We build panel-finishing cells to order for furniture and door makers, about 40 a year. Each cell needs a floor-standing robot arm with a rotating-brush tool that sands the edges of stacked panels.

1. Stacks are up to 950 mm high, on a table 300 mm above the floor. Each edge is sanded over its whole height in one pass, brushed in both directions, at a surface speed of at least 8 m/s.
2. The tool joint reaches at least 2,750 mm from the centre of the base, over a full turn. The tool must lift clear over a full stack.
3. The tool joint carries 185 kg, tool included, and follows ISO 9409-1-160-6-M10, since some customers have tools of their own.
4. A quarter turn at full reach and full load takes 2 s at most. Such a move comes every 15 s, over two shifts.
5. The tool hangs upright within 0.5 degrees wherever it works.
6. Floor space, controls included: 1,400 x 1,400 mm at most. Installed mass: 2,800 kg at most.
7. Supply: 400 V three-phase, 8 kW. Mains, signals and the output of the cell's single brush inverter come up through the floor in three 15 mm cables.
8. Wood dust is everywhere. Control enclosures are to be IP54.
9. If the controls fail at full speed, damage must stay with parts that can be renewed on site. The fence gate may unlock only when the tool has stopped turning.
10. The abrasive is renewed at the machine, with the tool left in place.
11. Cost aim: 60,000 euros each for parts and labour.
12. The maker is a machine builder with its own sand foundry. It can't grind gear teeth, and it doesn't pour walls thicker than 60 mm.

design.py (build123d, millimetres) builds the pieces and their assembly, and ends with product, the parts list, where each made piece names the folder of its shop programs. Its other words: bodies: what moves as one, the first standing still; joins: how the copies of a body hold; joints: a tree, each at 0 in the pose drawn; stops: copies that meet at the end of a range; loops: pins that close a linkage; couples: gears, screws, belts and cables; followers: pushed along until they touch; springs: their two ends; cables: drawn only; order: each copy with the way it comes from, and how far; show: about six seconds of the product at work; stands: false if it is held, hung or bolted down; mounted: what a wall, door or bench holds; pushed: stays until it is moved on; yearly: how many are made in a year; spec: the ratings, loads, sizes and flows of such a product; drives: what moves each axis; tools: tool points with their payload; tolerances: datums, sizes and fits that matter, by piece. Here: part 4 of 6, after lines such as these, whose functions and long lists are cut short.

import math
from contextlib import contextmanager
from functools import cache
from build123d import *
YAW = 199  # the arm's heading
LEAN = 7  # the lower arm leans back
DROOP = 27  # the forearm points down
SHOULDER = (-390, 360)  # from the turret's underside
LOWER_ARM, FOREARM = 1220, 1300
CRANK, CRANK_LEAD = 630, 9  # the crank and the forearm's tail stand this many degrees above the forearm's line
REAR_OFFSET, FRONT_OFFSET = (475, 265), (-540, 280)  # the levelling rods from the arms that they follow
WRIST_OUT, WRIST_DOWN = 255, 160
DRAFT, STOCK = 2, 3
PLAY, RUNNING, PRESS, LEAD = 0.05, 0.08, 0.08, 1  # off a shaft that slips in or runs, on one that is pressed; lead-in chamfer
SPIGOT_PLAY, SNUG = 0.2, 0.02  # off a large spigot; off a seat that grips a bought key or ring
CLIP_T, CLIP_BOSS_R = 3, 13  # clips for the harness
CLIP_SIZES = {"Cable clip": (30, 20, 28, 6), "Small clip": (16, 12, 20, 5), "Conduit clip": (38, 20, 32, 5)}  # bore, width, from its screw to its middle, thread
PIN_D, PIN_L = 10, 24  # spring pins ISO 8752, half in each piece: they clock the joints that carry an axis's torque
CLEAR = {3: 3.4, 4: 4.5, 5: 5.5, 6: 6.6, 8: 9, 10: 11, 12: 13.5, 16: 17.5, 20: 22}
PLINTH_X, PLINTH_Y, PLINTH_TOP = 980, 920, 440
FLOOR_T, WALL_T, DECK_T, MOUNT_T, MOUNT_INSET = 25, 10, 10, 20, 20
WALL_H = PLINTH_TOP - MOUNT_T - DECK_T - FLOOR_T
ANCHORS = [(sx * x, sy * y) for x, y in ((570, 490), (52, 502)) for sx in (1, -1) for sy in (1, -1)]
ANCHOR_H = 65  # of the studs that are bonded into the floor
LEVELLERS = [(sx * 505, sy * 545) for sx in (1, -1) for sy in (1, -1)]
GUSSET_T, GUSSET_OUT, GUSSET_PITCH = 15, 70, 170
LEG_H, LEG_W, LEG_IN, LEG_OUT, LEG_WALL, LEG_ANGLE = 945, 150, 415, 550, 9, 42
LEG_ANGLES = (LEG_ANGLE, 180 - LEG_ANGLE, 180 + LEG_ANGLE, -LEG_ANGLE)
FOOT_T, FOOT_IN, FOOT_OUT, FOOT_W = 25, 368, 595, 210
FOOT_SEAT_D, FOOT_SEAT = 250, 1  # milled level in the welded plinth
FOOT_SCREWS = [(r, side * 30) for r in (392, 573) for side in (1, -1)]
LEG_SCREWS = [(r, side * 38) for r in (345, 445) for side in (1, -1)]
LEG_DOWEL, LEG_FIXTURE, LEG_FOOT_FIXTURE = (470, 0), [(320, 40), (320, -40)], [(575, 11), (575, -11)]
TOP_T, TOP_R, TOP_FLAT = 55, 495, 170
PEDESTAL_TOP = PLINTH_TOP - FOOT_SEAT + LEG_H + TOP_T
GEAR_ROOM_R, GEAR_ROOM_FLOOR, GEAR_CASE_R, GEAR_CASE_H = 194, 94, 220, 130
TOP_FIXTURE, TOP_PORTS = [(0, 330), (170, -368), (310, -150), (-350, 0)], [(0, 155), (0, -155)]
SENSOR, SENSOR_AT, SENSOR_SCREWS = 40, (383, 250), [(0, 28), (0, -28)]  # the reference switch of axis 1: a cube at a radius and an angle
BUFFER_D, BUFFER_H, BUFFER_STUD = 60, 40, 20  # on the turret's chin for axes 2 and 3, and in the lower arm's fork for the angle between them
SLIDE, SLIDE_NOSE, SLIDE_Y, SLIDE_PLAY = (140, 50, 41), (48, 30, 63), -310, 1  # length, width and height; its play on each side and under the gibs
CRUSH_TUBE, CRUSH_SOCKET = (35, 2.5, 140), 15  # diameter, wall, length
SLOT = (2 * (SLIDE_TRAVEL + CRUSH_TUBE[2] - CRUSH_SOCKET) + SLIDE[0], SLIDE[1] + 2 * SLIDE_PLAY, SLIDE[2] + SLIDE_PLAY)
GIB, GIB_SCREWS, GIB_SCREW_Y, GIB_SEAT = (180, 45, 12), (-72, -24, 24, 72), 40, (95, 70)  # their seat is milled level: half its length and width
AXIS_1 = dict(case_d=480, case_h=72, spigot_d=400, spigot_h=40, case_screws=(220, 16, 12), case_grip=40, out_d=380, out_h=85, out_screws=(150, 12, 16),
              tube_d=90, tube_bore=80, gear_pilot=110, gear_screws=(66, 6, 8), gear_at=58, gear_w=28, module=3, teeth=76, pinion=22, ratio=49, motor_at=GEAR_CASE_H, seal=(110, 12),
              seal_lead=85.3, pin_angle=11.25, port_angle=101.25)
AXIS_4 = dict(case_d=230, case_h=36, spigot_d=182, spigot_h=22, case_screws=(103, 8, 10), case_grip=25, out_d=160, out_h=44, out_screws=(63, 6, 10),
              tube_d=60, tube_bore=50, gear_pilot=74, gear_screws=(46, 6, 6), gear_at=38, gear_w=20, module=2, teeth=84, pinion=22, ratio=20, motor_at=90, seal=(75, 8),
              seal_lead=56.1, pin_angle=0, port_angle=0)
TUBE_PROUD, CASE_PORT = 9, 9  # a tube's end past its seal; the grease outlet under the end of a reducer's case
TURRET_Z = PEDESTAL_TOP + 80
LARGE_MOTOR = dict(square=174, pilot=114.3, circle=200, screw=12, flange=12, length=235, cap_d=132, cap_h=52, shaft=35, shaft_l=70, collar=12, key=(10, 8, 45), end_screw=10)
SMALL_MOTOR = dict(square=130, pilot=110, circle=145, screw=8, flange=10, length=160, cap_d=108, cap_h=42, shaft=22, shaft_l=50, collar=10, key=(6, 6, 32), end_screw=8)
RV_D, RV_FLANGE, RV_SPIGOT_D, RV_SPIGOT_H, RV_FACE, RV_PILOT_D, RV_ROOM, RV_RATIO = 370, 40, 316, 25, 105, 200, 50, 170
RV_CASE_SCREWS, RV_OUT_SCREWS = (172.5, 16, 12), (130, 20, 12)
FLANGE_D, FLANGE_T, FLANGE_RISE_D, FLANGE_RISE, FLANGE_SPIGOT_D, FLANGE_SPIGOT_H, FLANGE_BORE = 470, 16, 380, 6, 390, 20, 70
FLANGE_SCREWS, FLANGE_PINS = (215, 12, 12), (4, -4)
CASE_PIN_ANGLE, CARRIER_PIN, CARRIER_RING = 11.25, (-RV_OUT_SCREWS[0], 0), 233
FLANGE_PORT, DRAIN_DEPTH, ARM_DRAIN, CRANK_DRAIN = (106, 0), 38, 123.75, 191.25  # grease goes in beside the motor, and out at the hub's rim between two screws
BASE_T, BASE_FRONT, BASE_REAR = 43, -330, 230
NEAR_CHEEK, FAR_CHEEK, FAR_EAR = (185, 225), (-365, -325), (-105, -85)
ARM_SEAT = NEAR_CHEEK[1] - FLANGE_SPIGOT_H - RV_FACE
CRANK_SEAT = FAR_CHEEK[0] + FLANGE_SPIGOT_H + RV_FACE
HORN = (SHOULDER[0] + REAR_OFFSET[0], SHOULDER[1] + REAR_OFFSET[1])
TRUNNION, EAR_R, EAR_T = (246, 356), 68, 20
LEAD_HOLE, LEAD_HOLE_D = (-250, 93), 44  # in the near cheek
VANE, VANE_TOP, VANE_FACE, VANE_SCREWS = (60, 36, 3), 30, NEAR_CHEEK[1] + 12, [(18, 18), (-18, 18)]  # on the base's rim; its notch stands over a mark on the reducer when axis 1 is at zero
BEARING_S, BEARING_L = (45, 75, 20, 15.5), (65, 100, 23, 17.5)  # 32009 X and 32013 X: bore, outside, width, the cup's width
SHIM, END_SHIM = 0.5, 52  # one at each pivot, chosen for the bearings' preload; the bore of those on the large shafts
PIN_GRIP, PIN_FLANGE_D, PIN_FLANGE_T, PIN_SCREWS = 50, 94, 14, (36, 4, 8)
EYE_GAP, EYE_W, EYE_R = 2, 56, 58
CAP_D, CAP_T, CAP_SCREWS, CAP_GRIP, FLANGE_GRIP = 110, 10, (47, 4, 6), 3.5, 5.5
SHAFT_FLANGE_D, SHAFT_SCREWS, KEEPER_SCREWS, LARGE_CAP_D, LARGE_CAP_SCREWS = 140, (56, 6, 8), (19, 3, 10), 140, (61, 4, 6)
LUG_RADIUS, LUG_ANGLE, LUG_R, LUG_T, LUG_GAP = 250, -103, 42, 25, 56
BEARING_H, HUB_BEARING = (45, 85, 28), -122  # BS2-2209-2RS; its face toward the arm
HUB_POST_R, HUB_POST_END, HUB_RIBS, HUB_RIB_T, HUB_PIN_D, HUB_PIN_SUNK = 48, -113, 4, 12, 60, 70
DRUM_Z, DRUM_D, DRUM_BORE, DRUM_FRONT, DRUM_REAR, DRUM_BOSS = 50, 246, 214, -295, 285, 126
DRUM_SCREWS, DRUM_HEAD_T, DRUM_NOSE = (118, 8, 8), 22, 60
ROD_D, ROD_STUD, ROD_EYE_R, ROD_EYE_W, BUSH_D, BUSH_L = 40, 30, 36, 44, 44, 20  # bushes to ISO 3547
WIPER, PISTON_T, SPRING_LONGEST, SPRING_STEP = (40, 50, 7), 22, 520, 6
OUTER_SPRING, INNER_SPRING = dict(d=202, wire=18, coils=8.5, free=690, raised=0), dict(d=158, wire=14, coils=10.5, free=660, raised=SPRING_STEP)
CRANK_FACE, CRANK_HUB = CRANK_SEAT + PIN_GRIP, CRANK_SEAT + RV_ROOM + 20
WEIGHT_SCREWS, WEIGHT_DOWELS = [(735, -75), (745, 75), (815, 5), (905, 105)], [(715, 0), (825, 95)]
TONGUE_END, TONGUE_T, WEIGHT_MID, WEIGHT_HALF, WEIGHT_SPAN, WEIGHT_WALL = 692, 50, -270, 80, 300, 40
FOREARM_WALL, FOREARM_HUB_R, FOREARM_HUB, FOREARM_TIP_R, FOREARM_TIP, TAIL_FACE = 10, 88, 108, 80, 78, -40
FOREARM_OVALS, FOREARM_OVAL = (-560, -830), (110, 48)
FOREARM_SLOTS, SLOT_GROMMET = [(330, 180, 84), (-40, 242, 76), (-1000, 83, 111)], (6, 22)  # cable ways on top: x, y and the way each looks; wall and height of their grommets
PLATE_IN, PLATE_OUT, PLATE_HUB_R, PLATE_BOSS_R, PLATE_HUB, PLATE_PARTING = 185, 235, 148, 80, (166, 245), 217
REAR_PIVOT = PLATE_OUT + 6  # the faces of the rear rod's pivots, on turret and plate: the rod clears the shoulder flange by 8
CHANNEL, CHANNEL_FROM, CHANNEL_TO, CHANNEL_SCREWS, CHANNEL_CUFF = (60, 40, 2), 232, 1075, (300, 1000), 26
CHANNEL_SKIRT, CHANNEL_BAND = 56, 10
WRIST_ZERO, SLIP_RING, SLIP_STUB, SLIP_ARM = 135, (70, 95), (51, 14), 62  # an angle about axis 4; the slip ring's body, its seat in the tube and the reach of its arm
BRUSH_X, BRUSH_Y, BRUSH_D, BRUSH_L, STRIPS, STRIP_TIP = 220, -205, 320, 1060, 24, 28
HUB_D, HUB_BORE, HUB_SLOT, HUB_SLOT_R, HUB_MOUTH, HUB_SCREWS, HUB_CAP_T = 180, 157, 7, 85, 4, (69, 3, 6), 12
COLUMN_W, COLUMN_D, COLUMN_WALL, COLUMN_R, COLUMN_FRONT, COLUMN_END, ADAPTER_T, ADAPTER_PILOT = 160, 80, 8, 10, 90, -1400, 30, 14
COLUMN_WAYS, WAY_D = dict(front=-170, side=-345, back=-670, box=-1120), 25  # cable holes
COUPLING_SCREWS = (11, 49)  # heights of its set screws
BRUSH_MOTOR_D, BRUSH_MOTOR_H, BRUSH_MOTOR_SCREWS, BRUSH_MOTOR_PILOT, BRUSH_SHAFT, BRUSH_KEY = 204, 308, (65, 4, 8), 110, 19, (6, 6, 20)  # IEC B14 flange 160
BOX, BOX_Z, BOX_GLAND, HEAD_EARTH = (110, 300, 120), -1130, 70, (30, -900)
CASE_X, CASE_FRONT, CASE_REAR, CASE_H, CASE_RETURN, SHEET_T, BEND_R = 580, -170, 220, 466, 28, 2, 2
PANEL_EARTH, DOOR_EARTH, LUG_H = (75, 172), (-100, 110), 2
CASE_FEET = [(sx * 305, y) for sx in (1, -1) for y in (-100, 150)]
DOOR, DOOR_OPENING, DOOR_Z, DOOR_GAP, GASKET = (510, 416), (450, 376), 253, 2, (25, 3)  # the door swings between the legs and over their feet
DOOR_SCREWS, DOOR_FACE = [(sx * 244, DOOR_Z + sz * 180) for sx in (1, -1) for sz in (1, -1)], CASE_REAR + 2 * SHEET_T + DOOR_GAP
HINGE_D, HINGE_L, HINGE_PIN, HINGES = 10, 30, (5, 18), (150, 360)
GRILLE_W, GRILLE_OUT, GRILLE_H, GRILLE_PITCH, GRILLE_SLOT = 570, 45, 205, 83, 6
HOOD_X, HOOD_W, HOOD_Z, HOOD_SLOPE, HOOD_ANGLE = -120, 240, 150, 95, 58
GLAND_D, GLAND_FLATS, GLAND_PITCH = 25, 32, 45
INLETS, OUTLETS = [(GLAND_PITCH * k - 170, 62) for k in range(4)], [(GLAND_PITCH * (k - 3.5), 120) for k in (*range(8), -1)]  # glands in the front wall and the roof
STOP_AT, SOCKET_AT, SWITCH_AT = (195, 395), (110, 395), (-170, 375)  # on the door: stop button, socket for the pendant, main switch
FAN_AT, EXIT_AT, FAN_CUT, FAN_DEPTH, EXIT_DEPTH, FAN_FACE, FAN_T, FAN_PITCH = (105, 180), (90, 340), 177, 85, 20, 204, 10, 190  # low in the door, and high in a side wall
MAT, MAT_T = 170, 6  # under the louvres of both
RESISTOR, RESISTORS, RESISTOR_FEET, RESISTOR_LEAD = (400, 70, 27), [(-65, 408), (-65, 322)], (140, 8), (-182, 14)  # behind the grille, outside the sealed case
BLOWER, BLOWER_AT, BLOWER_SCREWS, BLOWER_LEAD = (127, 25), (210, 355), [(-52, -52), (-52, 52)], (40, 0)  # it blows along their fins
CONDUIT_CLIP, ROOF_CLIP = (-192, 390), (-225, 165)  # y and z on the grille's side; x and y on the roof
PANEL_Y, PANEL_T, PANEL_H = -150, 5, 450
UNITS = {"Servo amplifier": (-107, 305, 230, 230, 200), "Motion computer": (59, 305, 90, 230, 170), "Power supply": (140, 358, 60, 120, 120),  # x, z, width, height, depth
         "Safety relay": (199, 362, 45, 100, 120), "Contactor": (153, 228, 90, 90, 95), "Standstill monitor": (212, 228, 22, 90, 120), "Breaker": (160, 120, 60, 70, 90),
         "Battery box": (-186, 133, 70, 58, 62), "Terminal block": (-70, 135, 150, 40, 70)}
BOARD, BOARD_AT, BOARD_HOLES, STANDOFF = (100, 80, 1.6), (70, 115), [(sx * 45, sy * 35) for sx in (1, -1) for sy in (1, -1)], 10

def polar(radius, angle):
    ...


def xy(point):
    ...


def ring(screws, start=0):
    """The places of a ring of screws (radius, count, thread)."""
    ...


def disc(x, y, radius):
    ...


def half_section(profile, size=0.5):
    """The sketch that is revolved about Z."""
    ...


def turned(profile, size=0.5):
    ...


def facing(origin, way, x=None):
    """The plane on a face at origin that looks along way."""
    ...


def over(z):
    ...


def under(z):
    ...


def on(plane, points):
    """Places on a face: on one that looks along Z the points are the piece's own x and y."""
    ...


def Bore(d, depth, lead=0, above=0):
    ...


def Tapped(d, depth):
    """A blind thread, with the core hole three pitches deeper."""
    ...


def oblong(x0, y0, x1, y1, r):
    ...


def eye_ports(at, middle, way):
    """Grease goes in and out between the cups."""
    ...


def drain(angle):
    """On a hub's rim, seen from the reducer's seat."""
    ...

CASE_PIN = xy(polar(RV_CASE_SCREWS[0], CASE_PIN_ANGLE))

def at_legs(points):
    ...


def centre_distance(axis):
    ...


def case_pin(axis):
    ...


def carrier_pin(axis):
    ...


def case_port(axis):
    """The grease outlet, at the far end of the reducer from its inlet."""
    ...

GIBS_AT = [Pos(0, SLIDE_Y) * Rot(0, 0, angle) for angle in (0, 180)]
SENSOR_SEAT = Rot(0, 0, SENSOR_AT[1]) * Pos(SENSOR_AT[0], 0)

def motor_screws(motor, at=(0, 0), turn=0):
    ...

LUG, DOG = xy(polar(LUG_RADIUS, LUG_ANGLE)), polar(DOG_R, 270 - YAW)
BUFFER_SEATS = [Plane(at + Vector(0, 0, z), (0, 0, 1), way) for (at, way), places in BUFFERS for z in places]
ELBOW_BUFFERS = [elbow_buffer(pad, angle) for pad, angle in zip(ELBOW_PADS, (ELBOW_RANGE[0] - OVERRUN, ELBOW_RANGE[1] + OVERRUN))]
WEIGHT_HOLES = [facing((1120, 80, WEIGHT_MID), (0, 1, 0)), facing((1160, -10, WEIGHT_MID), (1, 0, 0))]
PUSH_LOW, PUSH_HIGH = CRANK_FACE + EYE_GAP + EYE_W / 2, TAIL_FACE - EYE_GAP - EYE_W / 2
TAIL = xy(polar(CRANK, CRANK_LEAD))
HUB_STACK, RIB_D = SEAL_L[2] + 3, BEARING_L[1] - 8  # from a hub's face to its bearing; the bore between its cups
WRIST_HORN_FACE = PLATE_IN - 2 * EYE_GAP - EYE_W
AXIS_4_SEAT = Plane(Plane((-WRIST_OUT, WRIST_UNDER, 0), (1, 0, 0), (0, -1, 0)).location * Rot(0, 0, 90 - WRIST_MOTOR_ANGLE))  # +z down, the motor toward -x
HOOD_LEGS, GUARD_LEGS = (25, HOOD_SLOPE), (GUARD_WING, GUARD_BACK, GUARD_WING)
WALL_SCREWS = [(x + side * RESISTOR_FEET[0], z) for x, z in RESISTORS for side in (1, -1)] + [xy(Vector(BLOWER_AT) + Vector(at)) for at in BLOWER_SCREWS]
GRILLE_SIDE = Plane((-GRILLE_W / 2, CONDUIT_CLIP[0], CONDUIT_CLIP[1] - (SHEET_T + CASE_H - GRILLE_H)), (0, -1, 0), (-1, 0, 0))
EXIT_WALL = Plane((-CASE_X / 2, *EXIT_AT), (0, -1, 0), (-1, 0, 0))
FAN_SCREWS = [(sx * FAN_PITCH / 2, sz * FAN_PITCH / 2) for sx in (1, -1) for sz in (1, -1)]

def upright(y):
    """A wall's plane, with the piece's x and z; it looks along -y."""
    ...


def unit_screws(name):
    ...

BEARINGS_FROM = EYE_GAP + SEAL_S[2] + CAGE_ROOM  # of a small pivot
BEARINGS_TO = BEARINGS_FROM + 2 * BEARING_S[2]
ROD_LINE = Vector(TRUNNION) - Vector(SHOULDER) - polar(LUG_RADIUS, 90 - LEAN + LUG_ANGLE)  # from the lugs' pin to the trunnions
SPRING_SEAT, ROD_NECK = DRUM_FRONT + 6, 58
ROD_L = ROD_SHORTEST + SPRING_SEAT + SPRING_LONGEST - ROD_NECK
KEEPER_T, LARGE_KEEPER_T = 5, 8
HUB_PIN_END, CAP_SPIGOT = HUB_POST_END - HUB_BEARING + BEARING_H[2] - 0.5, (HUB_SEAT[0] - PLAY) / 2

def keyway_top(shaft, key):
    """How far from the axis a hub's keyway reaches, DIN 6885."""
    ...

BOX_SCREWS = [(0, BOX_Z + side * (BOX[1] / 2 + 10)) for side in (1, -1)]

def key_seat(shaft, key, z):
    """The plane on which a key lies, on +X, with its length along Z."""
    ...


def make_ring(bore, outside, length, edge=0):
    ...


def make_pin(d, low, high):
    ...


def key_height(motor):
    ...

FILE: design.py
def make_brush_motor_cowl():
    radius, low = BRUSH_MOTOR_D / 2, BRUSH_MOTOR_H - 78
    with BuildPart() as cowl:
        revolve(half_section([(radius - 18, low), (radius, low), (radius, BRUSH_MOTOR_H - 18), (radius - 18, BRUSH_MOTOR_H), (0, BRUSH_MOTOR_H), (0, BRUSH_MOTOR_H - 2), (radius - 19, BRUSH_MOTOR_H - 2),
                              (radius - 2, BRUSH_MOTOR_H - 19), (radius - 2, low + 2), (radius - 18, low + 2)], 0), Axis.Z)
        with BuildSketch(over(BRUSH_MOTOR_H)):
            with PolarLocations(52, 18):
                SlotOverall(50, 6)
        extrude(amount=-2, mode=Mode.SUBTRACT)
    return cowl.part


def make_brush_motor_shaft():
    with BuildPart() as shaft:
        revolve(half_section([(0, -40), (BRUSH_SHAFT / 2, -40, LEAD), (BRUSH_SHAFT / 2, 0), (13, 0), (13, 60.1), (50, 60.1), (50, 199.9), (0, 199.9)], 0), Axis.Z)
        with BuildSketch(key_seat(BRUSH_SHAFT, BRUSH_KEY, -24)):
            SlotOverall(BRUSH_KEY[2], BRUSH_KEY[0] - SNUG)
        extrude(amount=10, mode=Mode.SUBTRACT)
    return shaft.part


def make_coupling():
    with BuildPart() as coupling:
        revolve(half_section([(BRUSH_SHAFT / 2, 0), (27, 0), (27, 22), (25, 22), (25, 38), (27, 38), (27, 60), (BRUSH_SHAFT / 2, 60)]), Axis.Z)
        with on(upright(-27), [(0, z) for z in COUPLING_SCREWS]):
            Bore(6, 27)
        Box(keyway_top(BRUSH_SHAFT, BRUSH_KEY), BRUSH_KEY[0], 130, align=(Align.MIN, Align.CENTER, Align.CENTER), mode=Mode.SUBTRACT)
    return coupling.part


SLIP_FOOT = STOCK - TUBE_PROUD  # the wrist's top, from the end of its tube


def make_slip_ring_stator():
    """z = 0 on the tube's end. An arm of spring steel keeps it from turning, and yields to the tube's run-out."""
    radius, top = SLIP_RING[0] / 2, SLIP_RING[1]
    with BuildPart() as stator:
        revolve(half_section([(15.1, 5), (radius, 5), (radius, top, 3), (11, top), (11, top + 16, 2), (0, top + 16), (0, top - 10), (20, top - 10), (20, 20), (15.1, 20)], 0), Axis.Z)
        with BuildSketch(Plane.XZ):
            Polygon((radius - 4, 7), (radius - 4, 5), (SLIP_ARM - 11, 5), (SLIP_ARM - 11, SLIP_FOOT), (SLIP_ARM + 9, SLIP_FOOT), (SLIP_ARM + 9, SLIP_FOOT + 2), (SLIP_ARM - 9, SLIP_FOOT + 2), (SLIP_ARM - 9, 7), align=None)
        extrude(amount=9, both=True)
        with on(over(SLIP_FOOT + 2), [(SLIP_ARM, 0)]):
            Bore(CLEAR[6], 2)
    return stator.part


def make_slip_ring_rotor():
    stub, top = (SLIP_STUB[0] + 2 * SNUG) / 2, SLIP_RING[1] - 10.1
    return turned([(0, -SLIP_STUB[1]), (stub, -SLIP_STUB[1], LEAD), (stub, 0), (28, 0), (28, 4), (15, 4), (15, 20.1), (20 - SNUG, 20.1), (20 - SNUG, top), (0, top)], 0)


def make_strip():
    """A round foot for the hub's slot, and a fan of fibre faced with abrasive cloth."""
    neck, root, tip = HUB_MOUTH / 2 - 0.15, HUB_D / 2 + 1, BRUSH_D / 2
    with BuildPart() as strip:
        with BuildSketch():
            with Locations((HUB_SLOT_R, 0)):
                Circle(HUB_SLOT / 2 - 0.15)
            Polygon((HUB_SLOT_R, -neck), (root, -neck), (root + 6, -5), (tip - 5, -STRIP_TIP / 2), (tip, -STRIP_TIP / 4), (tip, STRIP_TIP / 4), (tip - 5, STRIP_TIP / 2), (root + 6, 5), (root, neck), (HUB_SLOT_R, neck), align=None)
        extrude(amount=BRUSH_L - 0.2)
    return strip.part


# ======== Bought: electrics
def make_unit(width, height, depth, screws):
    """A housing with a lid and two fixing ears; z = 0 on its back."""
    with BuildPart() as unit:
        with BuildSketch():
            RectangleRounded(width, height, 5)
        extrude(amount=depth - 8)
        with BuildSketch(over(depth - 8)):
            RectangleRounded(width - 8, height - 8, 5)
        extrude(amount=8)
        with BuildSketch():
            with Locations(*screws):
                RectangleRounded(22, 22, 4)
                Circle(CLEAR[5] / 2, mode=Mode.SUBTRACT)
        extrude(amount=3)
    return unit.part


def make_controller_unit(name):
    x, z, *size = UNITS[name]
    return make_unit(*size, [(x - u, v - z) for u, v in unit_screws(name)])


def make_junction_box():
    """With a gland underneath, and a bush behind that enters the column."""
    with BuildPart() as box:
        add(make_unit(*BOX, [(x, z - BOX_Z) for x, z in BOX_SCREWS]))
        extrude(facing((0, -BOX[1] / 2, BOX_GLAND), (0, -1, 0)) * disc(0, 0, 14), 20)
        with Locations((0, COLUMN_WAYS["box"] - BOX_Z, -COLUMN_WALL - 2)):
            add(make_ring(WAY_D - 3, WAY_D - 0.5, COLUMN_WALL + 2))
    return box.part


def make_braking_resistor():
    """z = 0 on the wall, under its feet; its lead leaves through a sealed bush."""
    (reach, lift), (way, d) = RESISTOR_FEET, RESISTOR_LEAD
    with BuildPart() as resistor:
        with BuildSketch(over(lift)):
            RectangleRounded(*RESISTOR[:2], 3)
        extrude(amount=RESISTOR[2])
        with BuildSketch(over(lift + RESISTOR[2])):  # between its fins
            with GridLocations(1, 8, 1, 8):
                Rectangle(RESISTOR[0], 5)
        extrude(amount=-13, mode=Mode.SUBTRACT)
        with BuildSketch():
            with Locations((reach, 0), (-reach, 0)):
                Rectangle(24, RESISTOR[1] - 10)
        extrude(amount=lift)
        extrude(over(lift) * disc(way, 0, d / 2), -lift - SHEET_T - 4)
        with on(under(0), [(reach, 0), (-reach, 0)]):
            Tapped(5, 10)
    return resistor.part


def make_blower():
    """z = 0 on the wall; it draws through its face and blows along -X."""
    side, thickness = BLOWER
    with BuildPart() as blower:
        with BuildSketch():
            RectangleRounded(side, side, 6)
        extrude(amount=thickness)
        with on(over(thickness), [(0, 0)]):
            Bore(0.65 * side, thickness - 4)
        with Locations((0, 0, thickness / 2 + 1)):
            Box(side, 0.6 * side, thickness - 6, align=(Align.MAX, Align.CENTER, Align.CENTER), mode=Mode.SUBTRACT)
        extrude(disc(*BLOWER_LEAD, RESISTOR_LEAD[1] / 2), -SHEET_T - 4)
        with on(under(0), BLOWER_SCREWS):
            Tapped(5, 10)
    return blower.part


def make_door_gasket():
    width, thickness = GASKET
    with BuildPart() as gasket:
        with BuildSketch():
            with Locations((0, DOOR_Z)):
                RectangleRounded(DOOR[0] - 2, DOOR[1] - 2, 4)
                Rectangle(DOOR[0] - 2 - 2 * width, DOOR_OPENING[1] + 4, mode=Mode.SUBTRACT)
            with Locations(*DOOR_SCREWS):
                Circle(4, mode=Mode.SUBTRACT)
        extrude(amount=thickness)
    return gasket.part


def make_hinge_half(pin):
    """Of a weld-on hinge, from z = 0 where the halves meet; its tab is on +X."""
    with BuildPart() as half:
        with BuildSketch():
            Circle(HINGE_D / 2)
            with Locations((0, -2)):
                Rectangle(HINGE_D / 2 + 1 if pin else HINGE_D + 4, 4, align=(Align.MIN, Align.MIN))
        extrude(amount=-HINGE_L if pin else HINGE_L)
        if pin:
            add(make_pin(HINGE_PIN[0] - 0.1, -2, HINGE_PIN[1]))
        else:
            with on(under(0), [(0, 0)]):
                Bore(HINGE_PIN[0], HINGE_PIN[1] + 2)
    return half.part


def make_filter(depth):
    """z = 0 on the sheet, the louvres and the room for the mat outside; a fan's wheel is left undrawn."""
    with BuildPart() as fan:
        with BuildSketch():
            RectangleRounded(FAN_FACE, FAN_FACE, 3)
            with Locations(*FAN_SCREWS):
                Circle(2, mode=Mode.SUBTRACT)
        extrude(amount=FAN_T)
        with BuildSketch():
            RectangleRounded(FAN_CUT - 3, FAN_CUT - 3, 8)
        extrude(amount=-depth)
        with BuildSketch():
            with GridLocations(1, 10, 1, 16):
                SlotOverall(FAN_CUT - 22, 6)
        extrude(amount=FAN_DEPTH, both=True, mode=Mode.SUBTRACT)
        add(make_filter_mat(), mode=Mode.SUBTRACT)
    return fan.part


def make_filter_mat():
    with BuildPart() as mat:
        with BuildSketch(over((FAN_T - MAT_T) / 2)):
            RectangleRounded(MAT, MAT, 4)
        extrude(amount=MAT_T)
    return mat.part


def clip_middle(name):
    d, _, reach, _ = CLIP_SIZES[name]
    return reach, 0, d / 2 + CLIP_T - 0.2


def make_cable_clip(name):
    """z = 0 on its boss, its screw at the origin; the cables run along Y."""
    (d, width, _, thread), (reach, _, height) = CLIP_SIZES[name], clip_middle(name)
    with BuildPart() as clip:
        with BuildSketch(Plane.XZ):
            with Locations((-width / 2, 0)):
                Rectangle(reach + width / 2, CLIP_T, align=(Align.MIN, Align.MIN))
            with Locations((reach, height)):
                Circle(d / 2 + CLIP_T - 0.5)
                Circle(d / 2, mode=Mode.SUBTRACT)
        extrude(amount=width / 2, both=True)
        with on(over(CLIP_T), [(0, 0)]):
            Bore(CLEAR[thread], CLIP_T)
    return clip.part


def make_slot_grommet():
    """z = 0 on the forearm's top."""
    (length, width), (wall, height) = FOREARM_OVAL, SLOT_GROMMET
    with BuildPart() as grommet:
        with BuildSketch(over(6)):
            SlotOverall(length + 1, width + 1)
        extrude(amount=-height)
        with BuildSketch(over(6)):
            SlotOverall(length + 10, width + 10)
        extrude(amount=-3)
        with BuildSketch(over(6)):
            SlotOverall(length - 2 * wall, width - 2 * wall)
        extrude(amount=-height, mode=Mode.SUBTRACT)
    return grommet.part


def make_grommet():
    """z = 0 on the column's outside."""
    bore, hole = 8.5, WAY_D / 2
    return turned([(bore, -COLUMN_WALL - 2, 1), (hole + 1, -COLUMN_WALL - 2), (hole + 1, -COLUMN_WALL, 0), (hole, -COLUMN_WALL), (hole, 0), (hole + 3, 0, 0), (hole + 3, 2), (bore, 2, 1)])


def make_cheek_grommet():
    """z = 0 on the cheek's outside."""
    hole, bore, wall = LEAD_HOLE_D / 2, 16, NEAR_CHEEK[1] - NEAR_CHEEK[0]
    return turned([(bore, -wall, 2), (hole + 0.5, -wall, 1), (hole + 0.5, 0), (hole + 5, 0, 0), (hole + 5, 4, 1), (bore, 4, 2)])


def make_channel_plug(bore):
    """z = 0 on the channel's end; its cuff grips the hose or the cable, and its skirt laps three sides of the channel."""
    width, height, wall = CHANNEL
    with BuildPart() as plug:
        for grown, low, high in ((2, -CHANNEL_SKIRT, CHANNEL_CUFF), (4, -CHANNEL_SKIRT, CHANNEL_BAND - CHANNEL_SKIRT)):
            extrude(over(low) * oblong(-width / 2 - grown, -height / 2, width / 2 + grown, height / 2 + grown, 4), high - low)
        extrude(oblong(-width / 2, -height, width / 2, height / 2, 4), -CHANNEL_SKIRT, mode=Mode.SUBTRACT)
        with BuildSketch():
            RectangleRounded(width - 2 * wall, height - 2 * wall, 4 - wall)
        extrude(amount=-12)
        with on(over(CHANNEL_CUFF), [(0, 0)]):
            Bore(bore, CHANNEL_CUFF + 12, 2)
    return plug.part


def make_panel_fitting(bore, neck, outside, height, behind):
    """A gland, socket, switch or button: z = 0 on the sheet."""
    return turned([(bore / 2, -behind), (neck / 2, -behind), (neck / 2, 0), (outside / 2, 0), (outside / 2, height, 4), (bore / 2, height)], 0)


def make_gland_nut(bore=GLAND_D):
    with BuildPart() as nut:
        with BuildSketch():
            RegularPolygon(GLAND_FLATS / 2, 6, major_radius=False)
            Circle(bore / 2, mode=Mode.SUBTRACT)
        extrude(amount=6)
    return nut.part


def make_gland():
    with BuildPart() as part:
        add(make_panel_fitting(18, GLAND_D, 29, 26, 10))
        add(make_gland_nut(18))
    return part.part


def make_switch_handle():
    """Its collar screws onto the switch's neck."""
    with BuildPart() as handle:
        add(turned([(11, 0), (32, 0), (32, 14, 3), (0, 14), (0, 11), (11, 11)], 0))
        with BuildSketch(over(14)):
            SlotOverall(54, 14)
        extrude(amount=16)
    return handle.part


# ======== Where the links stand
SIDE = Pos(0, 0, TURRET_Z) * Rot(0, 0, YAW) * Plane((0, 0, 0), (-1, 0, 0), (0, 1, 0)).location
ARM_ANGLE = 90 - LEAN
S = Vector(SHOULDER)
E = S + polar(LOWER_ARM, ARM_ANGLE)
W = E - polar(FOREARM, DROOP)
ARM_AT = SIDE * Pos(S) * Rot(0, 0, ARM_ANGLE)
CRANK_AT = SIDE * Pos(S) * Rot(0, 0, DROOP + CRANK_LEAD)
PUSH_ROD_AT = SIDE * Pos(S + polar(CRANK, DROOP + CRANK_LEAD)) * Rot(0, 0, ARM_ANGLE) * Pos(0, 0, PUSH_LOW)
FOREARM_AT = SIDE * Pos(E) * Rot(0, 0, DROOP)
PLATE_AT = SIDE * Pos(E)
REAR_ROD_AT = SIDE * Pos(*HORN, REAR_PIVOT + EYE_GAP + EYE_W / 2) * Rot(0, 0, ARM_ANGLE)
FRONT_ROD_AT = SIDE * Pos(W + Vector(FRONT_OFFSET)) * Rot(0, 0, DROOP) * Pos(0, 0, PLATE_IN - EYE_GAP - EYE_W / 2)
WRIST_AT = SIDE * Pos(W)
AXIS_1_AT, AXIS_4_AT = Pos(0, 0, PEDESTAL_TOP), WRIST_AT * AXIS_4_SEAT.location
HEAD_AT = Pos((WRIST_AT * Pos(-WRIST_OUT, -WRIST_DOWN, 0)).position)
SHOULDER_AT = {"axis 2": SIDE * Pos(*SHOULDER, NEAR_CHEEK[1]), "axis 3": SIDE * Pos(*SHOULDER, FAR_CHEEK[0]) * Rot(0, 180, 0)}
LEGS_AT = [Rot(0, 0, angle) * Plane((0, 0, PLINTH_TOP - FOOT_SEAT), (0, 0, 1), (0, 1, 0)).location for angle in LEG_ANGLES]
DRUM_AT = SIDE * Plane((*TRUNNION, DRUM_Z), (0, 0, 1), ROD_LINE).location


# ======== Copies, bodies and the order of assembly
PIECES, PLACES, BODIES, JOINS, STEPS = {}, {}, {"base": []}, [], [[]]
FLIP = Rot(180, 0, 0)
UP, DOWN = Vector(0, 0, 1), Vector(0, 0, -1)


def listed(vector):
    return [round(v, 6) for v in vector]


def z_of(place):
    return Plane(place).z_dir


LEFT, REAR = z_of(SIDE), Plane(SIDE).x_dir


def spots(frame, points, z=0, turn=Pos()):
    return [frame * Pos(x, y, z) * turn for x, y, *_ in points]


def new(piece, body, *places):
    """Adds copies of a piece to a body, and gives their names."""
    known = PLACES.setdefault(piece, [])
    names = [f"{piece}-{len(known) + k + 1}" for k in range(len(places))]
    known += places
    BODIES.setdefault(body, []).extend(names)
    return names


def step(names, way=None, travel=0, **more):
    STEPS[-1].append({"put": list(names), **({"from": listed(way), "travel": travel} if way else {}), **more})


def put(piece, body, places, way=None, travel=0, join=None, to=(), **more):
    """Adds copies, puts them in, and joins them to others."""
    names = new(piece, body, *(places if isinstance(places, list) else [places]))
    step(names, way, travel, **more)
    JOINS.extend([name, other, join] for name in names for other in to)
    return names


def route(*moves):
    return {"path": [listed(move) for move in moves if move]}


def screws(size, body, places, *then):
    """then: the way out of a narrow place. The sizes that hold pins, caps, clips, gears, spindles and the balancer have thread lock."""
    put("Screw " + size + " with thread lock" * size.startswith(("M6x16", "M6x20", "M8x20", "M8x25", "M8x30", "M10x25", "M10x30", "M10x120", "M20x60")), body, places, **route(z_of(places[0]) * (int(size.split("x")[1].split()[0]) + 12), *then))


@contextmanager
def aside(name, way=None, travel=0, **more):
    """What is put in meanwhile is built on the bench, and then goes in as one."""
    STEPS.append([])
    yield
    steps = STEPS.pop()
    STEPS[-1].append({"group": name, "steps": steps})
    step(["@" + name], way, travel, **more)


def bearing(size, cone_body, cup_body, place, way, travel):
    step(new(f"Bearing {size} inner", cone_body, place) + new(f"Bearing {size} outer", cup_body, place), way, travel)


def o_ring(size, body, place):
    put("O-ring " + size, body, place, in_place="opened")


def grease_plugs(body, places, sunk=0):
    for place in places:
        put("Grease plug with sealant", body, place * Pos(0, 0, -sunk), z_of(place), 20)


def spring_pin(body, host, joint, at):
    """Half of it is driven into the host, which lies under the joint's face."""
    put("Spring pin", body, joint * Pos(*xy(at), -PIN_L / 2), z_of(joint), PIN_L + 6, "press", [host])


def earth(body, place, fastener="M5x10"):
    """A lug on bare metal, under a screw or nut of its own."""
    put("Earth lug", body, place, z_of(place), 20)
    if fastener == "nut":
        put("Nut M5", body, place * Pos(0, 0, LUG_H), z_of(place), 20)
    else:
        screws(fastener, body, [place * Pos(0, 0, LUG_H)])


def servo(size, motor, body, rotor, place):
    """A motor on the bench, with its O-ring and its key; gives the frame of its rotor."""
    turning = place * Rot(0, 0, 180 / AXIS_1["pinion"] if rotor in ("rotor 1", "rotor 4") else 0)
    step([name for part in ("case", "stator", "brake", "encoder", "cap") for name in new(f"{size} motor {part}", body, place)] + new(f"{size} motor rotor", rotor, turning))
    put(f"O-ring {int(motor['pilot']) + 7}x2", body, place * Pos(0, 0, -0.6), z_of(place), 90)
    put("Key {}x{}x{}".format(*motor["key"]), rotor, turning * key_seat(motor["shaft"], motor["key"], key_height(motor)).location, Plane(turning).x_dir, 20,
        "press", [f"{size} motor rotor-{len(PLACES[size + ' motor rotor'])}"])
    return turning


def eye_face(rod_at, pivot):
    """Where the cap lies on a rod's eye."""
    return Plane(pivot.position, Plane(rod_at).x_dir, z_of(pivot)).location * Pos(0, 0, EYE_GAP + EYE_W)


def fill_eye(link, rod, copy, rod_at, pivot):
    """Seal and bearings go into a rod's eye, the cones' large faces together."""
    out, middle = z_of(pivot), pivot * Pos(0, 0, BEARINGS_FROM + BEARING_S[2])
    grease_plugs(rod, [eye_face(rod_at, pivot) * port for port in eye_ports((0, 0), -EYE_W / 2, 1)], 2.5)
    put("Seal 50x68x7", rod, pivot * Pos(0, 0, EYE_GAP), -out, 20, "press", [copy])
    bearing("32009", link, rod, middle * FLIP, out, 60)
    bearing("32009", link, rod, middle, out, 40)


def pin_eye(link, rod, rod_at, pivot):
    """The pin goes through the link into the bearings; a keeper clamps the cones, and the cap loads the cups through a shim."""
    out, cap = z_of(pivot), eye_face(rod_at, pivot)
    away = {"turret": (UP + REAR) * 200, "elbow plate": UP * 300}.get(link) if rod == "rear rod" else None
    put("Pivot pin", link, pivot * Pos(0, 0, -PIN_GRIP), **route(-out * 116, away))
    screws("M8x20", link, spots(pivot, ring(PIN_SCREWS, 45), -PIN_GRIP - FLANGE_GRIP, FLIP), away)
    put("Keeper", link, pivot * Pos(0, 0, BEARINGS_TO), out, 20)
    screws("M10x25 button", link, [pivot * Pos(0, 0, BEARINGS_TO + KEEPER_T)])
    put("Cup shim", rod, pivot * Pos(0, 0, BEARINGS_TO), out, 20)
    put("Pivot cap", rod, cap, out, 25)
    screws("M6x16", rod, spots(cap, ring(CAP_SCREWS, 45), CAP_GRIP))


def build_plinth():
    floor = put("Floor plate", "base", Pos())
    walls = []
    for angle in (0, 180, 90, 270):
        face = Rot(0, 0, angle) * Pos(0, 0, FLOOR_T) * upright(WALL_T - (PLINTH_X if angle % 180 else PLINTH_Y) / 2).location
        wall = put("Short wall" if angle % 180 else "Long wall", "base", face, UP, 20, "weld", floor + (walls[:2] if angle % 180 else []))
        put("Gusset", "base", [face * Pos(side * GUSSET_PITCH / 2 + GUSSET_T / 2, 0, WALL_T) * Rot(0, -90, 0) for side in (1, -1)], z_of(face), 90, "weld", floor + wall)
        walls += wall
    deck = put("Deck", "base", Pos(0, 0, FLOOR_T + WALL_H), UP, 30, "weld", walls)
    put("Mount plate", "base", Pos(0, 0, PLINTH_TOP - MOUNT_T), UP, 30, "weld", deck)
    put("Levelling screw", "base", spots(Pos(), LEVELLERS, 60), UP, 40)
    put("Anchor stud", "base", spots(Pos(), ANCHORS, ANCHOR_H), UP, 40)
    put("Washer M20", "base", spots(Pos(), ANCHORS, FLOOR_T), UP, 50)
    put("Nut M20", "base", spots(Pos(), ANCHORS, FLOOR_T + 3), UP, 50)


CASE_AT = Pos(0, 0, PLINTH_TOP)
GRILLE_FOOT = CASE_AT * Pos(0, 0, SHEET_T + CASE_H - GRILLE_H)
HINGES_AT = [CASE_AT * Pos(-DOOR[0] / 2 - HINGE_D / 2 - 1, DOOR_FACE + 2, z) for z in HINGES]

def gland(places, sheet, *then):
    """then: the nuts' way out of the case."""
    put("Cable gland", "base", places, z_of(places[0]), 20)
    put("Gland nut", "base", [place * Pos(0, 0, -sheet) * FLIP for place in places], **route(-z_of(places[0]) * 70, *then))


def fit_filter(piece, mat, place, depth):
    """It comes with its mat."""
    step(new(piece, "base", place) + new(mat, "base", place), z_of(place), depth + 10)


def build_door(door):
    """It is hung on its pins standing open, and then swung shut."""
    front, back, rearward = Vector(0, -1, 0), Vector(0, 1, 0), Rot(0, 180, 0)
    with aside("door", turn={"at": listed(HINGES_AT[0].position), "axis": listed(UP), "angle": 90}, **route(UP * (HINGE_PIN[1] + 3), back * 100)):
        sheet = put("Controller door", "base", door)
        put("Hinge socket", "base", HINGES_AT, back, 20, "weld", sheet)
        put("Earth stud", "base", door * Pos(*DOOR_EARTH), back, 20, "press", sheet)
        put("Door gasket", "base", door * Pos(0, 0, SHEET_T), front, 20, "glue", sheet)
        earth("base", door * Pos(*DOOR_EARTH, SHEET_T), "nut")
        fit_filter("Filter fan", "Inlet mat", door * Pos(*FAN_AT) * rearward, FAN_DEPTH)
        screws("M4x10 button", "base", spots(door * Pos(*FAN_AT), FAN_SCREWS, SHEET_T))
        for piece, at in (("Stop button", STOP_AT), ("Pendant socket", SOCKET_AT)):
            put(piece, "base", door * Pos(*at) * rearward, back, 60)
            put("Button nut", "base", door * Pos(*at, SHEET_T), front, 60)
        put("Main switch", "base", door * Pos(*SWITCH_AT, SHEET_T), front, 30)
        put("Switch handle", "base", door * Pos(*SWITCH_AT) * rearward, back, 30)
    screws("M5x10", "base", spots(door, DOOR_SCREWS, 0, rearward))


def build_controller():
    front, back, rearward = Vector(0, -1, 0), Vector(0, 1, 0), Rot(0, 180, 0)
    wall, panel, rear, door = (CASE_AT * upright(y).location for y in (CASE_FRONT, PANEL_Y, CASE_REAR + SHEET_T, DOOR_FACE))
    with aside("controller", UP, 50):
        floor = put("Controller floor", "base", CASE_AT)
        shell = put("Controller shell", "base", CASE_AT, UP, 20, "weld", floor)
        frame = put("Controller frame", "base", rear, back, 20, "weld", floor + shell)
        put("Clinch nut M5", "base", spots(rear, DOOR_SCREWS, SHEET_T), front, 10, "press", frame)
        put("Hinge pin", "base", [place * Rot(0, 0, -90) for place in HINGES_AT], back, 20, "weld", frame)
        with aside("panel", UP, 480):
            plate = put("Controller panel", "base", panel, join="weld", to=floor + shell)
            put("Standoff", "base", spots(panel * Pos(*BOARD_AT), BOARD_HOLES, PANEL_T, FLIP), front, 20, "press", plate)
        with aside("grille", front, 30):
            grille = put("Controller grille", "base", GRILLE_FOOT, join="weld", to=shell)
            put("Clinch nut M5", "base", GRILLE_FOOT * GRILLE_SIDE.offset(-SHEET_T).location * FLIP, Vector(1, 0, 0), 10, "press", grille)
        hood_at = CASE_AT * Plane((HOOD_X + HOOD_W / 2, CASE_FRONT, HOOD_Z + HOOD_LEGS[0]), (0, 0, -1), (-1, 0, 0)).location
        hood = put("Cable hood", "base", hood_at, front, 30, "weld", shell)
        put("Hood cheek", "base", [hood_at * Pos(0, 0, z) for z in (-SHEET_T, HOOD_W)], front, 30, "weld", shell + hood)
        with aside("roof", UP, 20):
            roof = put("Controller roof", "base", CASE_AT * Pos(0, 0, SHEET_T + CASE_H), join="weld", to=shell + grille + frame)
            put("Clinch nut M5", "base", CASE_AT * Pos(*ROOF_CLIP, SHEET_T + CASE_H) * FLIP, DOWN, 10, "press", roof)
        for piece, (x, z), below in (*(("Braking resistor", at, 220) for at in RESISTORS), ("Blower", BLOWER_AT, 190)):
            put(piece, "base", wall * Pos(x, z), **route(front * 7, DOWN * (z - below), front * 100))
        screws("M5x10", "base", spots(wall, WALL_SCREWS, -SHEET_T, FLIP), back * 400)
        outlet = CASE_AT * EXIT_WALL.location
        fit_filter("Exit filter", "Exit mat", outlet, EXIT_DEPTH)
        screws("M4x10 button", "base", spots(outlet, FAN_SCREWS, -SHEET_T, FLIP), -z_of(outlet) * 80, back * 300)
        earth("base", panel * Pos(*PANEL_EARTH) * rearward)
        gland(spots(wall, INLETS), SHEET_T, UP * 60, back * 400)
        gland(spots(CASE_AT, OUTLETS, 2 * SHEET_T + CASE_H), SHEET_T, back * 200)
        board = panel * Pos(*BOARD_AT, PANEL_T - STANDOFF) * rearward
        put("Brake board", "base", board, back, 400)
        screws("M3x6", "base", spots(board, BOARD_HOLES, BOARD[2]), back * 400)
        for name, (x, z, *_) in UNITS.items():
            put(name, "base", panel * Pos(x, z) * rearward, back, 400)
            screws("M5x10", "base", spots(panel, unit_screws(name), -3, rearward))
        build_door(door)
        fit_clips("controller")
    screws("M8x20", "base", spots(CASE_AT, CASE_FEET, SHEET_T))


def hollow_drive(axis, name, fixed, moving, seat, carrier, casting):
    """Reducer, gears and motor of axis 1 or 4."""
    out, large, number = z_of(seat), axis is AXIS_1, 1 if axis is AXIS_1 else 4
    motor, gear, rotor = LARGE_MOTOR if large else SMALL_MOTOR, f"gear {number}", f"rotor {number}"
    spring_pin(fixed, casting, seat, case_pin(axis))
    with aside(f"reducer {number}", out, 120):
        step(new(name + " reducer case", fixed, seat) + new(name + " reducer carrier", moving, carrier) + new(name + " reducer input", gear, seat))
        grease_plugs(fixed, [seat * case_port(axis)], 0.5)
        spring_pin(moving, name + " reducer carrier-1", carrier * Pos(0, 0, axis["out_h"]), carrier_pin(axis))
        o_ring(f"{axis['spigot_d'] - 5}x3", fixed, seat * Pos(0, 0, -11))
        put(f"O-ring {axis['tube_d'] + 16}x3", moving, carrier * Pos(0, 0, axis["out_h"] - 0.9), out, 10)
        put(name + " gear", gear, seat * Pos(0, 0, -axis["gear_at"]), -out, 20)
        screws("M8x30" if large else "M6x20", gear, spots(seat, ring(axis["gear_screws"]), 10 - axis["gear_at"] - axis["gear_w"], FLIP))
    screws("M12x60" if large else "M10x45", fixed, spots(seat, ring(axis["case_screws"], 0 if large else 22.5), axis["case_grip"]))
    place, top = seat * Pos(-centre_distance(axis), 0, -axis["motor_at"]), axis["motor_at"] - axis["gear_at"]
    with aside(f"motor {number}", -out, 100):
        turning = servo("Large" if large else "Small", motor, fixed, rotor, place)
        put(name + " pinion", rotor, turning, out, 70)
        put("Keeper" if large else "Washer M8", rotor, turning * Pos(0, 0, top), out, 10)
        screws("M10x25 button" if large else "M8x20", rotor, [turning * Pos(0, 0, top + (KEEPER_T if large else 3))])
    screws("M12x30" if large else "M8x25", fixed, spots(place, motor_screws(motor), -motor["flange"], FLIP))


def tube_seal(axis, fixed, seat, casting):
    """It goes on after the cable tube, over its cone."""
    put("Seal {}x{}x{}".format(axis["tube_d"], *axis["seal"]), fixed, seat * Pos(0, 0, -axis["motor_at"]), -z_of(seat), TUBE_PROUD + 25, "press", [casting])


TURRET_AT = AXIS_1_AT * Rot(0, 0, YAW - 180)


SLIDE_AT = AXIS_1_AT * Pos(0, SLIDE_Y, -SLOT[2])


def build_stop():
    with aside("stop slide", UP, SLOT[2] + 10):
        slide = put("Stop slide", "slide", SLIDE_AT)
        for way in (1, -1):
            socket = SLIDE_AT * facing((way * (SLIDE[0] / 2 - CRUSH_SOCKET), 0, SLIDE[2] / 2), (way, 0, 0)).location
            put("Crush tube", "slide", socket, z_of(socket), CRUSH_SOCKET + 10, "glue", slide)
    for gib in GIBS_AT:
        put("Slide gib", "base", AXIS_1_AT * gib, UP, SLIDE_NOSE[2] + 10)
        screws("M10x30 button", "base", spots(AXIS_1_AT * gib, [(x, GIB_SCREW_Y) for x in GIB_SCREWS], GIB[2]))


def build_pedestal():
    """The legs stand loose until they are pinned and screwed to the top; their feet are screwed down last."""
    for place in LEGS_AT:
        put("Leg", "base", place, **route(UP * 3, Plane(place).y_dir * 300))
    with aside("pedestal top", UP, 450):
        put("Pedestal top", "base", AXIS_1_AT)
        grease_plugs("base", spots(AXIS_1_AT, TOP_PORTS, 6 - GEAR_CASE_H, FLIP))
        hollow_drive(AXIS_1, "Turret", "base", "turret", AXIS_1_AT, TURRET_AT, "Pedestal top-1")
        build_stop()
        put("Reference switch", "base", AXIS_1_AT * SENSOR_SEAT, UP, 20)
        screws("M5x10", "base", spots(AXIS_1_AT * SENSOR_SEAT, SENSOR_SCREWS, 3))
        fit_clips("pedestal top")
    for k, place in enumerate(LEGS_AT):
        put("Dowel 10x30", "base", place * Plane.YZ.offset(LEG_H - 15).location * Pos(*LEG_DOWEL), UP, TOP_T + 25, "press", [f"Leg-{k + 1}"])
    screws("M16x60", "base", spots(AXIS_1_AT, at_legs(LEG_SCREWS), -17))
    for place in LEGS_AT:
        foot, beside = place * Plane.YZ.offset(FOOT_T).location, z_of(place) * math.copysign(200, z_of(place).Y * Plane(place).y_dir.Y)
        put("Washer M16", "base", spots(foot, FOOT_SCREWS), **route(UP * 40, beside))
        screws("M16x50", "base", spots(foot, FOOT_SCREWS, 3), beside)
    with aside("turret", UP, 90):
        turret = put("Turret", "turret", SIDE)
        for seat in BUFFER_SEATS:
            put("Buffer", "turret", SIDE * seat.location, z_of(SIDE * seat.location), BUFFER_STUD + 10)
        put("Zero vane", "turret", SIDE * Pos(0, 0, VANE_FACE), LEFT, 10)
        screws("M5x10", "turret", spots(SIDE, VANE_SCREWS, VANE_FACE + VANE[2]))
        put("Cheek grommet", "turret", SIDE * Pos(*LEAD_HOLE, NEAR_CHEEK[1]), LEFT, 50, "press", turret)
    screws("M16x60", "turret", spots(TURRET_AT, ring(AXIS_1["out_screws"], 15), TURRET_Z + BASE_T - PEDESTAL_TOP))
    put("Turret tube", "turret", Pos(0, 0, TURRET_Z + BASE_T), UP, 280, "press", turret)
    tube_seal(AXIS_1, "base", AXIS_1_AT, "Pedestal top-1")
    fit_clips("turret")


def shoulder_flange(axis):
    place = SHOULDER_AT[axis]
    put("Shoulder flange", "turret", place, z_of(place), 40)
    for angle in FLANGE_PINS:
        spring_pin("turret", "Turret-1", place, polar(FLANGE_SCREWS[0], angle))
    screws("M12x30", "turret", spots(place, ring(FLANGE_SCREWS, 15), FLANGE_T - 6))
    grease_plugs("turret", spots(place, [FLANGE_PORT], FLANGE_T + FLANGE_RISE))


def carrier_at(axis):
    return SHOULDER_AT[axis] * Pos(0, 0, -FLANGE_SPIGOT_H - RV_FACE)


def shoulder_reducer(axis, link, casting, case, travel):
    carrier, out = carrier_at(axis), z_of(SHOULDER_AT[axis])
    spring_pin(link, *casting, case, CASE_PIN)
    with aside(f"reducer of {axis}", out, travel):
        step(new("Shoulder reducer case", link, case) + new("Shoulder reducer carrier", "turret", carrier))
        o_ring("311x3", link, case * Pos(0, 0, -13))
        put(f"O-ring {CARRIER_RING}x3", "turret", carrier * Pos(0, 0, RV_FACE - 0.9), out, 10)
        spring_pin("turret", f"Shoulder reducer carrier-{len(PLACES['Shoulder reducer carrier'])}", carrier * Pos(0, 0, RV_FACE), CARRIER_PIN)
    screws("M12x60", link, spots(case, ring(RV_CASE_SCREWS), RV_FLANGE))


def shoulder_motor(axis):
    """The reducer's carrier is drawn onto its flange, and the motor goes in."""
    flange, carrier, rotor = SHOULDER_AT[axis], carrier_at(axis), "rotor " + axis[-1]
    place, out = flange * Pos(0, 0, FLANGE_T + FLANGE_RISE) * Rot(0, 180, 0), z_of(flange)
    screws("M12x50", "turret", spots(flange, ring(RV_OUT_SCREWS, 9), FLANGE_T + FLANGE_RISE - 12))
    with aside("motor " + axis[-1], out, 200):
        servo("Large", LARGE_MOTOR, "turret", rotor, place)
        put("Shoulder reducer input", rotor, carrier, -out, 70)
        screws("M10x120", rotor, [carrier * Pos(0, 0, -29) * FLIP])
    screws("M12x30", "turret", spots(place, motor_screws(LARGE_MOTOR), -LARGE_MOTOR["flange"], FLIP))


LUG_AT = ARM_AT * Pos(*LUG, DRUM_Z)
ROD_AT = DRUM_AT * Pos(0, 0, ROD_NECK - ROD_LINE.length)
DRUM_HEAD_AT, PISTON_AT = DRUM_AT * Pos(0, 0, DRUM_FRONT), ROD_AT * Pos(0, 0, ROD_L)
SPRINGS = {"Balancer spring": OUTER_SPRING, "Inner spring": INNER_SPRING}


def build_balancer():
    """The pack is drawn together in a press."""
    back = z_of(DRUM_AT)
    eye_at = Plane(LUG_AT.position, back, LEFT).location
    with aside("balancer", back, 800):
        drum = put("Balancer drum", "drum", DRUM_AT)
        for side in (1, -1):
            put("Bush", "drum", DRUM_AT * facing((side * DRUM_BOSS, 0, 0), (-side, 0, 0)).location, LEFT * side, 30, "press", drum)
        with aside("spring pack", -back, 560):
            head = put("Balancer head", "drum", DRUM_HEAD_AT)
            put("Bush", "drum", DRUM_HEAD_AT * Pos(0, 0, WIPER[2] - DRUM_HEAD_T), -back, 40, "press", head)
            put("Rod wiper", "drum", DRUM_HEAD_AT * Pos(0, 0, -DRUM_HEAD_T), -back, 20, "press", head)
            put("Bush", "drum", DRUM_HEAD_AT * Pos(0, 0, DRUM_NOSE - BUSH_L), back, 30, "press", head)
            put("Balancer rod", "rod", ROD_AT, back, 200)
            with aside("rod eye", -back, 40):
                eye = put("Rod eye", "rod", eye_at)
                for side in (1, -1):
                    put("Bush", "rod", eye_at * Pos(0, 0, side * (ROD_EYE_W - BUSH_L) / 2 - BUSH_L / 2), LEFT * side, 30, "press", eye)
            for piece, sizes in SPRINGS.items():
                put(piece, "drum", DRUM_AT * Pos(0, 0, SPRING_SEAT + sizes["raised"]), back, 560)
            put("Balancer piston", "rod", PISTON_AT, back, 40)
            screws("M20x60", "rod", [PISTON_AT * Pos(0, 0, PISTON_T - 8)])
        put("Blanking plug", "drum", DRUM_AT * Pos(0, 0, DRUM_REAR - 1.9), back, 20, "press", drum)
        screws("M8x30", "drum", spots(DRUM_HEAD_AT, ring(DRUM_SCREWS, 22.5), 9 - DRUM_HEAD_T, FLIP))
    for place in (SIDE * Pos(*TRUNNION, NEAR_CHEEK[0] + EAR_T) * FLIP, SIDE * Pos(*TRUNNION, FAR_EAR[0])):
        put("Trunnion pin", "turret", place, -z_of(place), 60)
        screws("M8x20", "turret", spots(place, ring(PIN_SCREWS, 45), -FLANGE_GRIP, FLIP))
    pin = LUG_AT * Pos(0, 0, -LUG_GAP / 2 - LUG_T) * Rot(0, 0, LUG_ANGLE)
    put("Rod pin", "lower arm", pin, **route(-LEFT * 104, UP * 400 + REAR * 100))
    screws("M6x16", "lower arm", spots(pin, ring((30, 2), 90), -4, FLIP), UP * 400 + REAR * 40, REAR * 900)


def build_shoulder():
    """The lower arm is lowered between the cheeks with its reducer. The crank is slid onto the arm's bearing and takes its reducer through the far cheek;
    the far flange finds its centre on that reducer, within its spigot's play, before it is screwed down."""
    arm_seat, crank_seat, pin = ARM_AT * Pos(0, 0, ARM_SEAT), CRANK_AT * Pos(0, 0, CRANK_SEAT) * FLIP, ARM_AT * Pos(0, 0, HUB_POST_END) * FLIP
    shoulder_flange("axis 2")
    with aside("lower arm", **route(-LEFT * 35, UP * 700)):
        arm = put("Lower arm", "lower arm", ARM_AT)
        grease_plugs("lower arm", [arm_seat * drain(ARM_DRAIN)], 1)
        put("Hub pin", "lower arm", pin, -LEFT, HUB_PIN_SUNK + 10, "press", arm)
        bearing("BS2-2209", "lower arm", "crank", ARM_AT * Pos(0, 0, HUB_BEARING) * FLIP, -LEFT, 40)
        put("Keeper", "lower arm", pin * Pos(0, 0, HUB_PIN_END + 0.5), -LEFT, 10)
        screws("M10x25 button", "lower arm", [pin * Pos(0, 0, HUB_PIN_END + 0.5 + KEEPER_T)])
        for seat in ELBOW_BUFFERS:
            put("Elbow buffer", "lower arm", ARM_AT * seat.location, z_of(ARM_AT * seat.location), BUFFER_STUD + 10)
        shoulder_reducer("axis 2", "lower arm", arm, arm_seat, 60)
    shoulder_motor("axis 2")
    build_balancer()
    with aside("crank", **route(-LEFT * 47, (UP + REAR) * 500)):
        crank = put("Crank", "crank", CRANK_AT)
        grease_plugs("crank", [crank_seat * drain(CRANK_DRAIN)], 1)
    shoulder_reducer("axis 3", "crank", crank, crank_seat, 200)
    shoulder_flange("axis 3")
    shoulder_motor("axis 3")
    put("Dowel 10x30", "crank", spots(CRANK_AT, WEIGHT_DOWELS, CRANK_SEAT - 15), -LEFT, 20, "press", ["Crank-1"])
    with aside("counterweight", **route(-LEFT * 30, Plane(CRANK_AT).x_dir * 400)):
        weight = put("Counterweight", "crank", CRANK_AT)
        for hole in WEIGHT_HOLES:
            put("Core plug", "crank", CRANK_AT * hole.offset(58).location * FLIP, z_of(CRANK_AT * hole.location), 40, "press", weight)
    screws("M20x80", "crank", spots(CRANK_AT, WEIGHT_SCREWS, CRANK_SEAT - TONGUE_T, FLIP))
    fit_clips("lower arm")


def fill_hub(link, casting, hub, half, seals=2):
    """A hub takes a bearing from each side, with its cup against a rib."""
    body = casting.lower()
    for k, side in enumerate((hub * Pos(0, 0, -half), hub * Pos(0, 0, half) * FLIP)):
        bearing("32013", link, body, side * Pos(0, 0, HUB_STACK), -z_of(side), 50)
        if k < seals:
            put("Seal 80x100x10", body, side, -z_of(side), 20, "press", [casting + "-1"])


def large_pivot(link, name, shaft):
    put(name + " shaft", link, shaft, -z_of(shaft), 400)
    screws("M8x20", link, spots(shaft, ring(SHAFT_SCREWS), -FLANGE_GRIP, FLIP))


def keep(link, shaft, end):
    """The keeper draws the cones together as far as the shim on the shaft's end lets it."""
    put("End shim", link, shaft * Pos(0, 0, end - SHIM), z_of(shaft), 25)
    put("Large keeper", link, shaft * Pos(0, 0, end), z_of(shaft), 25)
    screws("M10x25", link, spots(shaft, ring(KEEPER_SCREWS), end + LARGE_KEEPER_T))


ELBOW_AT, TOOL_AT, SLIP_RING_AT = ARM_AT * Pos(LOWER_ARM, 0, 0), HEAD_AT * FLIP, AXIS_4_AT * Pos(0, 0, -AXIS_4["motor_at"] - TUBE_PROUD) * FLIP
RODS = {"Push rod": ("push rod", PUSH_ROD_AT, [("crank", CRANK_AT * Pos(CRANK, 0, CRANK_FACE)), ("forearm", FOREARM_AT * Pos(*TAIL, TAIL_FACE) * FLIP)]),
        "Rear rod": ("rear rod", REAR_ROD_AT, [("turret", SIDE * Pos(*HORN, REAR_PIVOT)), ("elbow plate", PLATE_AT * Pos(*REAR_OFFSET, REAR_PIVOT))]),
        "Front rod": ("front rod", FRONT_ROD_AT, [("elbow plate", PLATE_AT * Pos(*FRONT_OFFSET, PLATE_IN) * FLIP), ("wrist", WRIST_AT * Pos(*FRONT_OFFSET, WRIST_HORN_FACE))])}
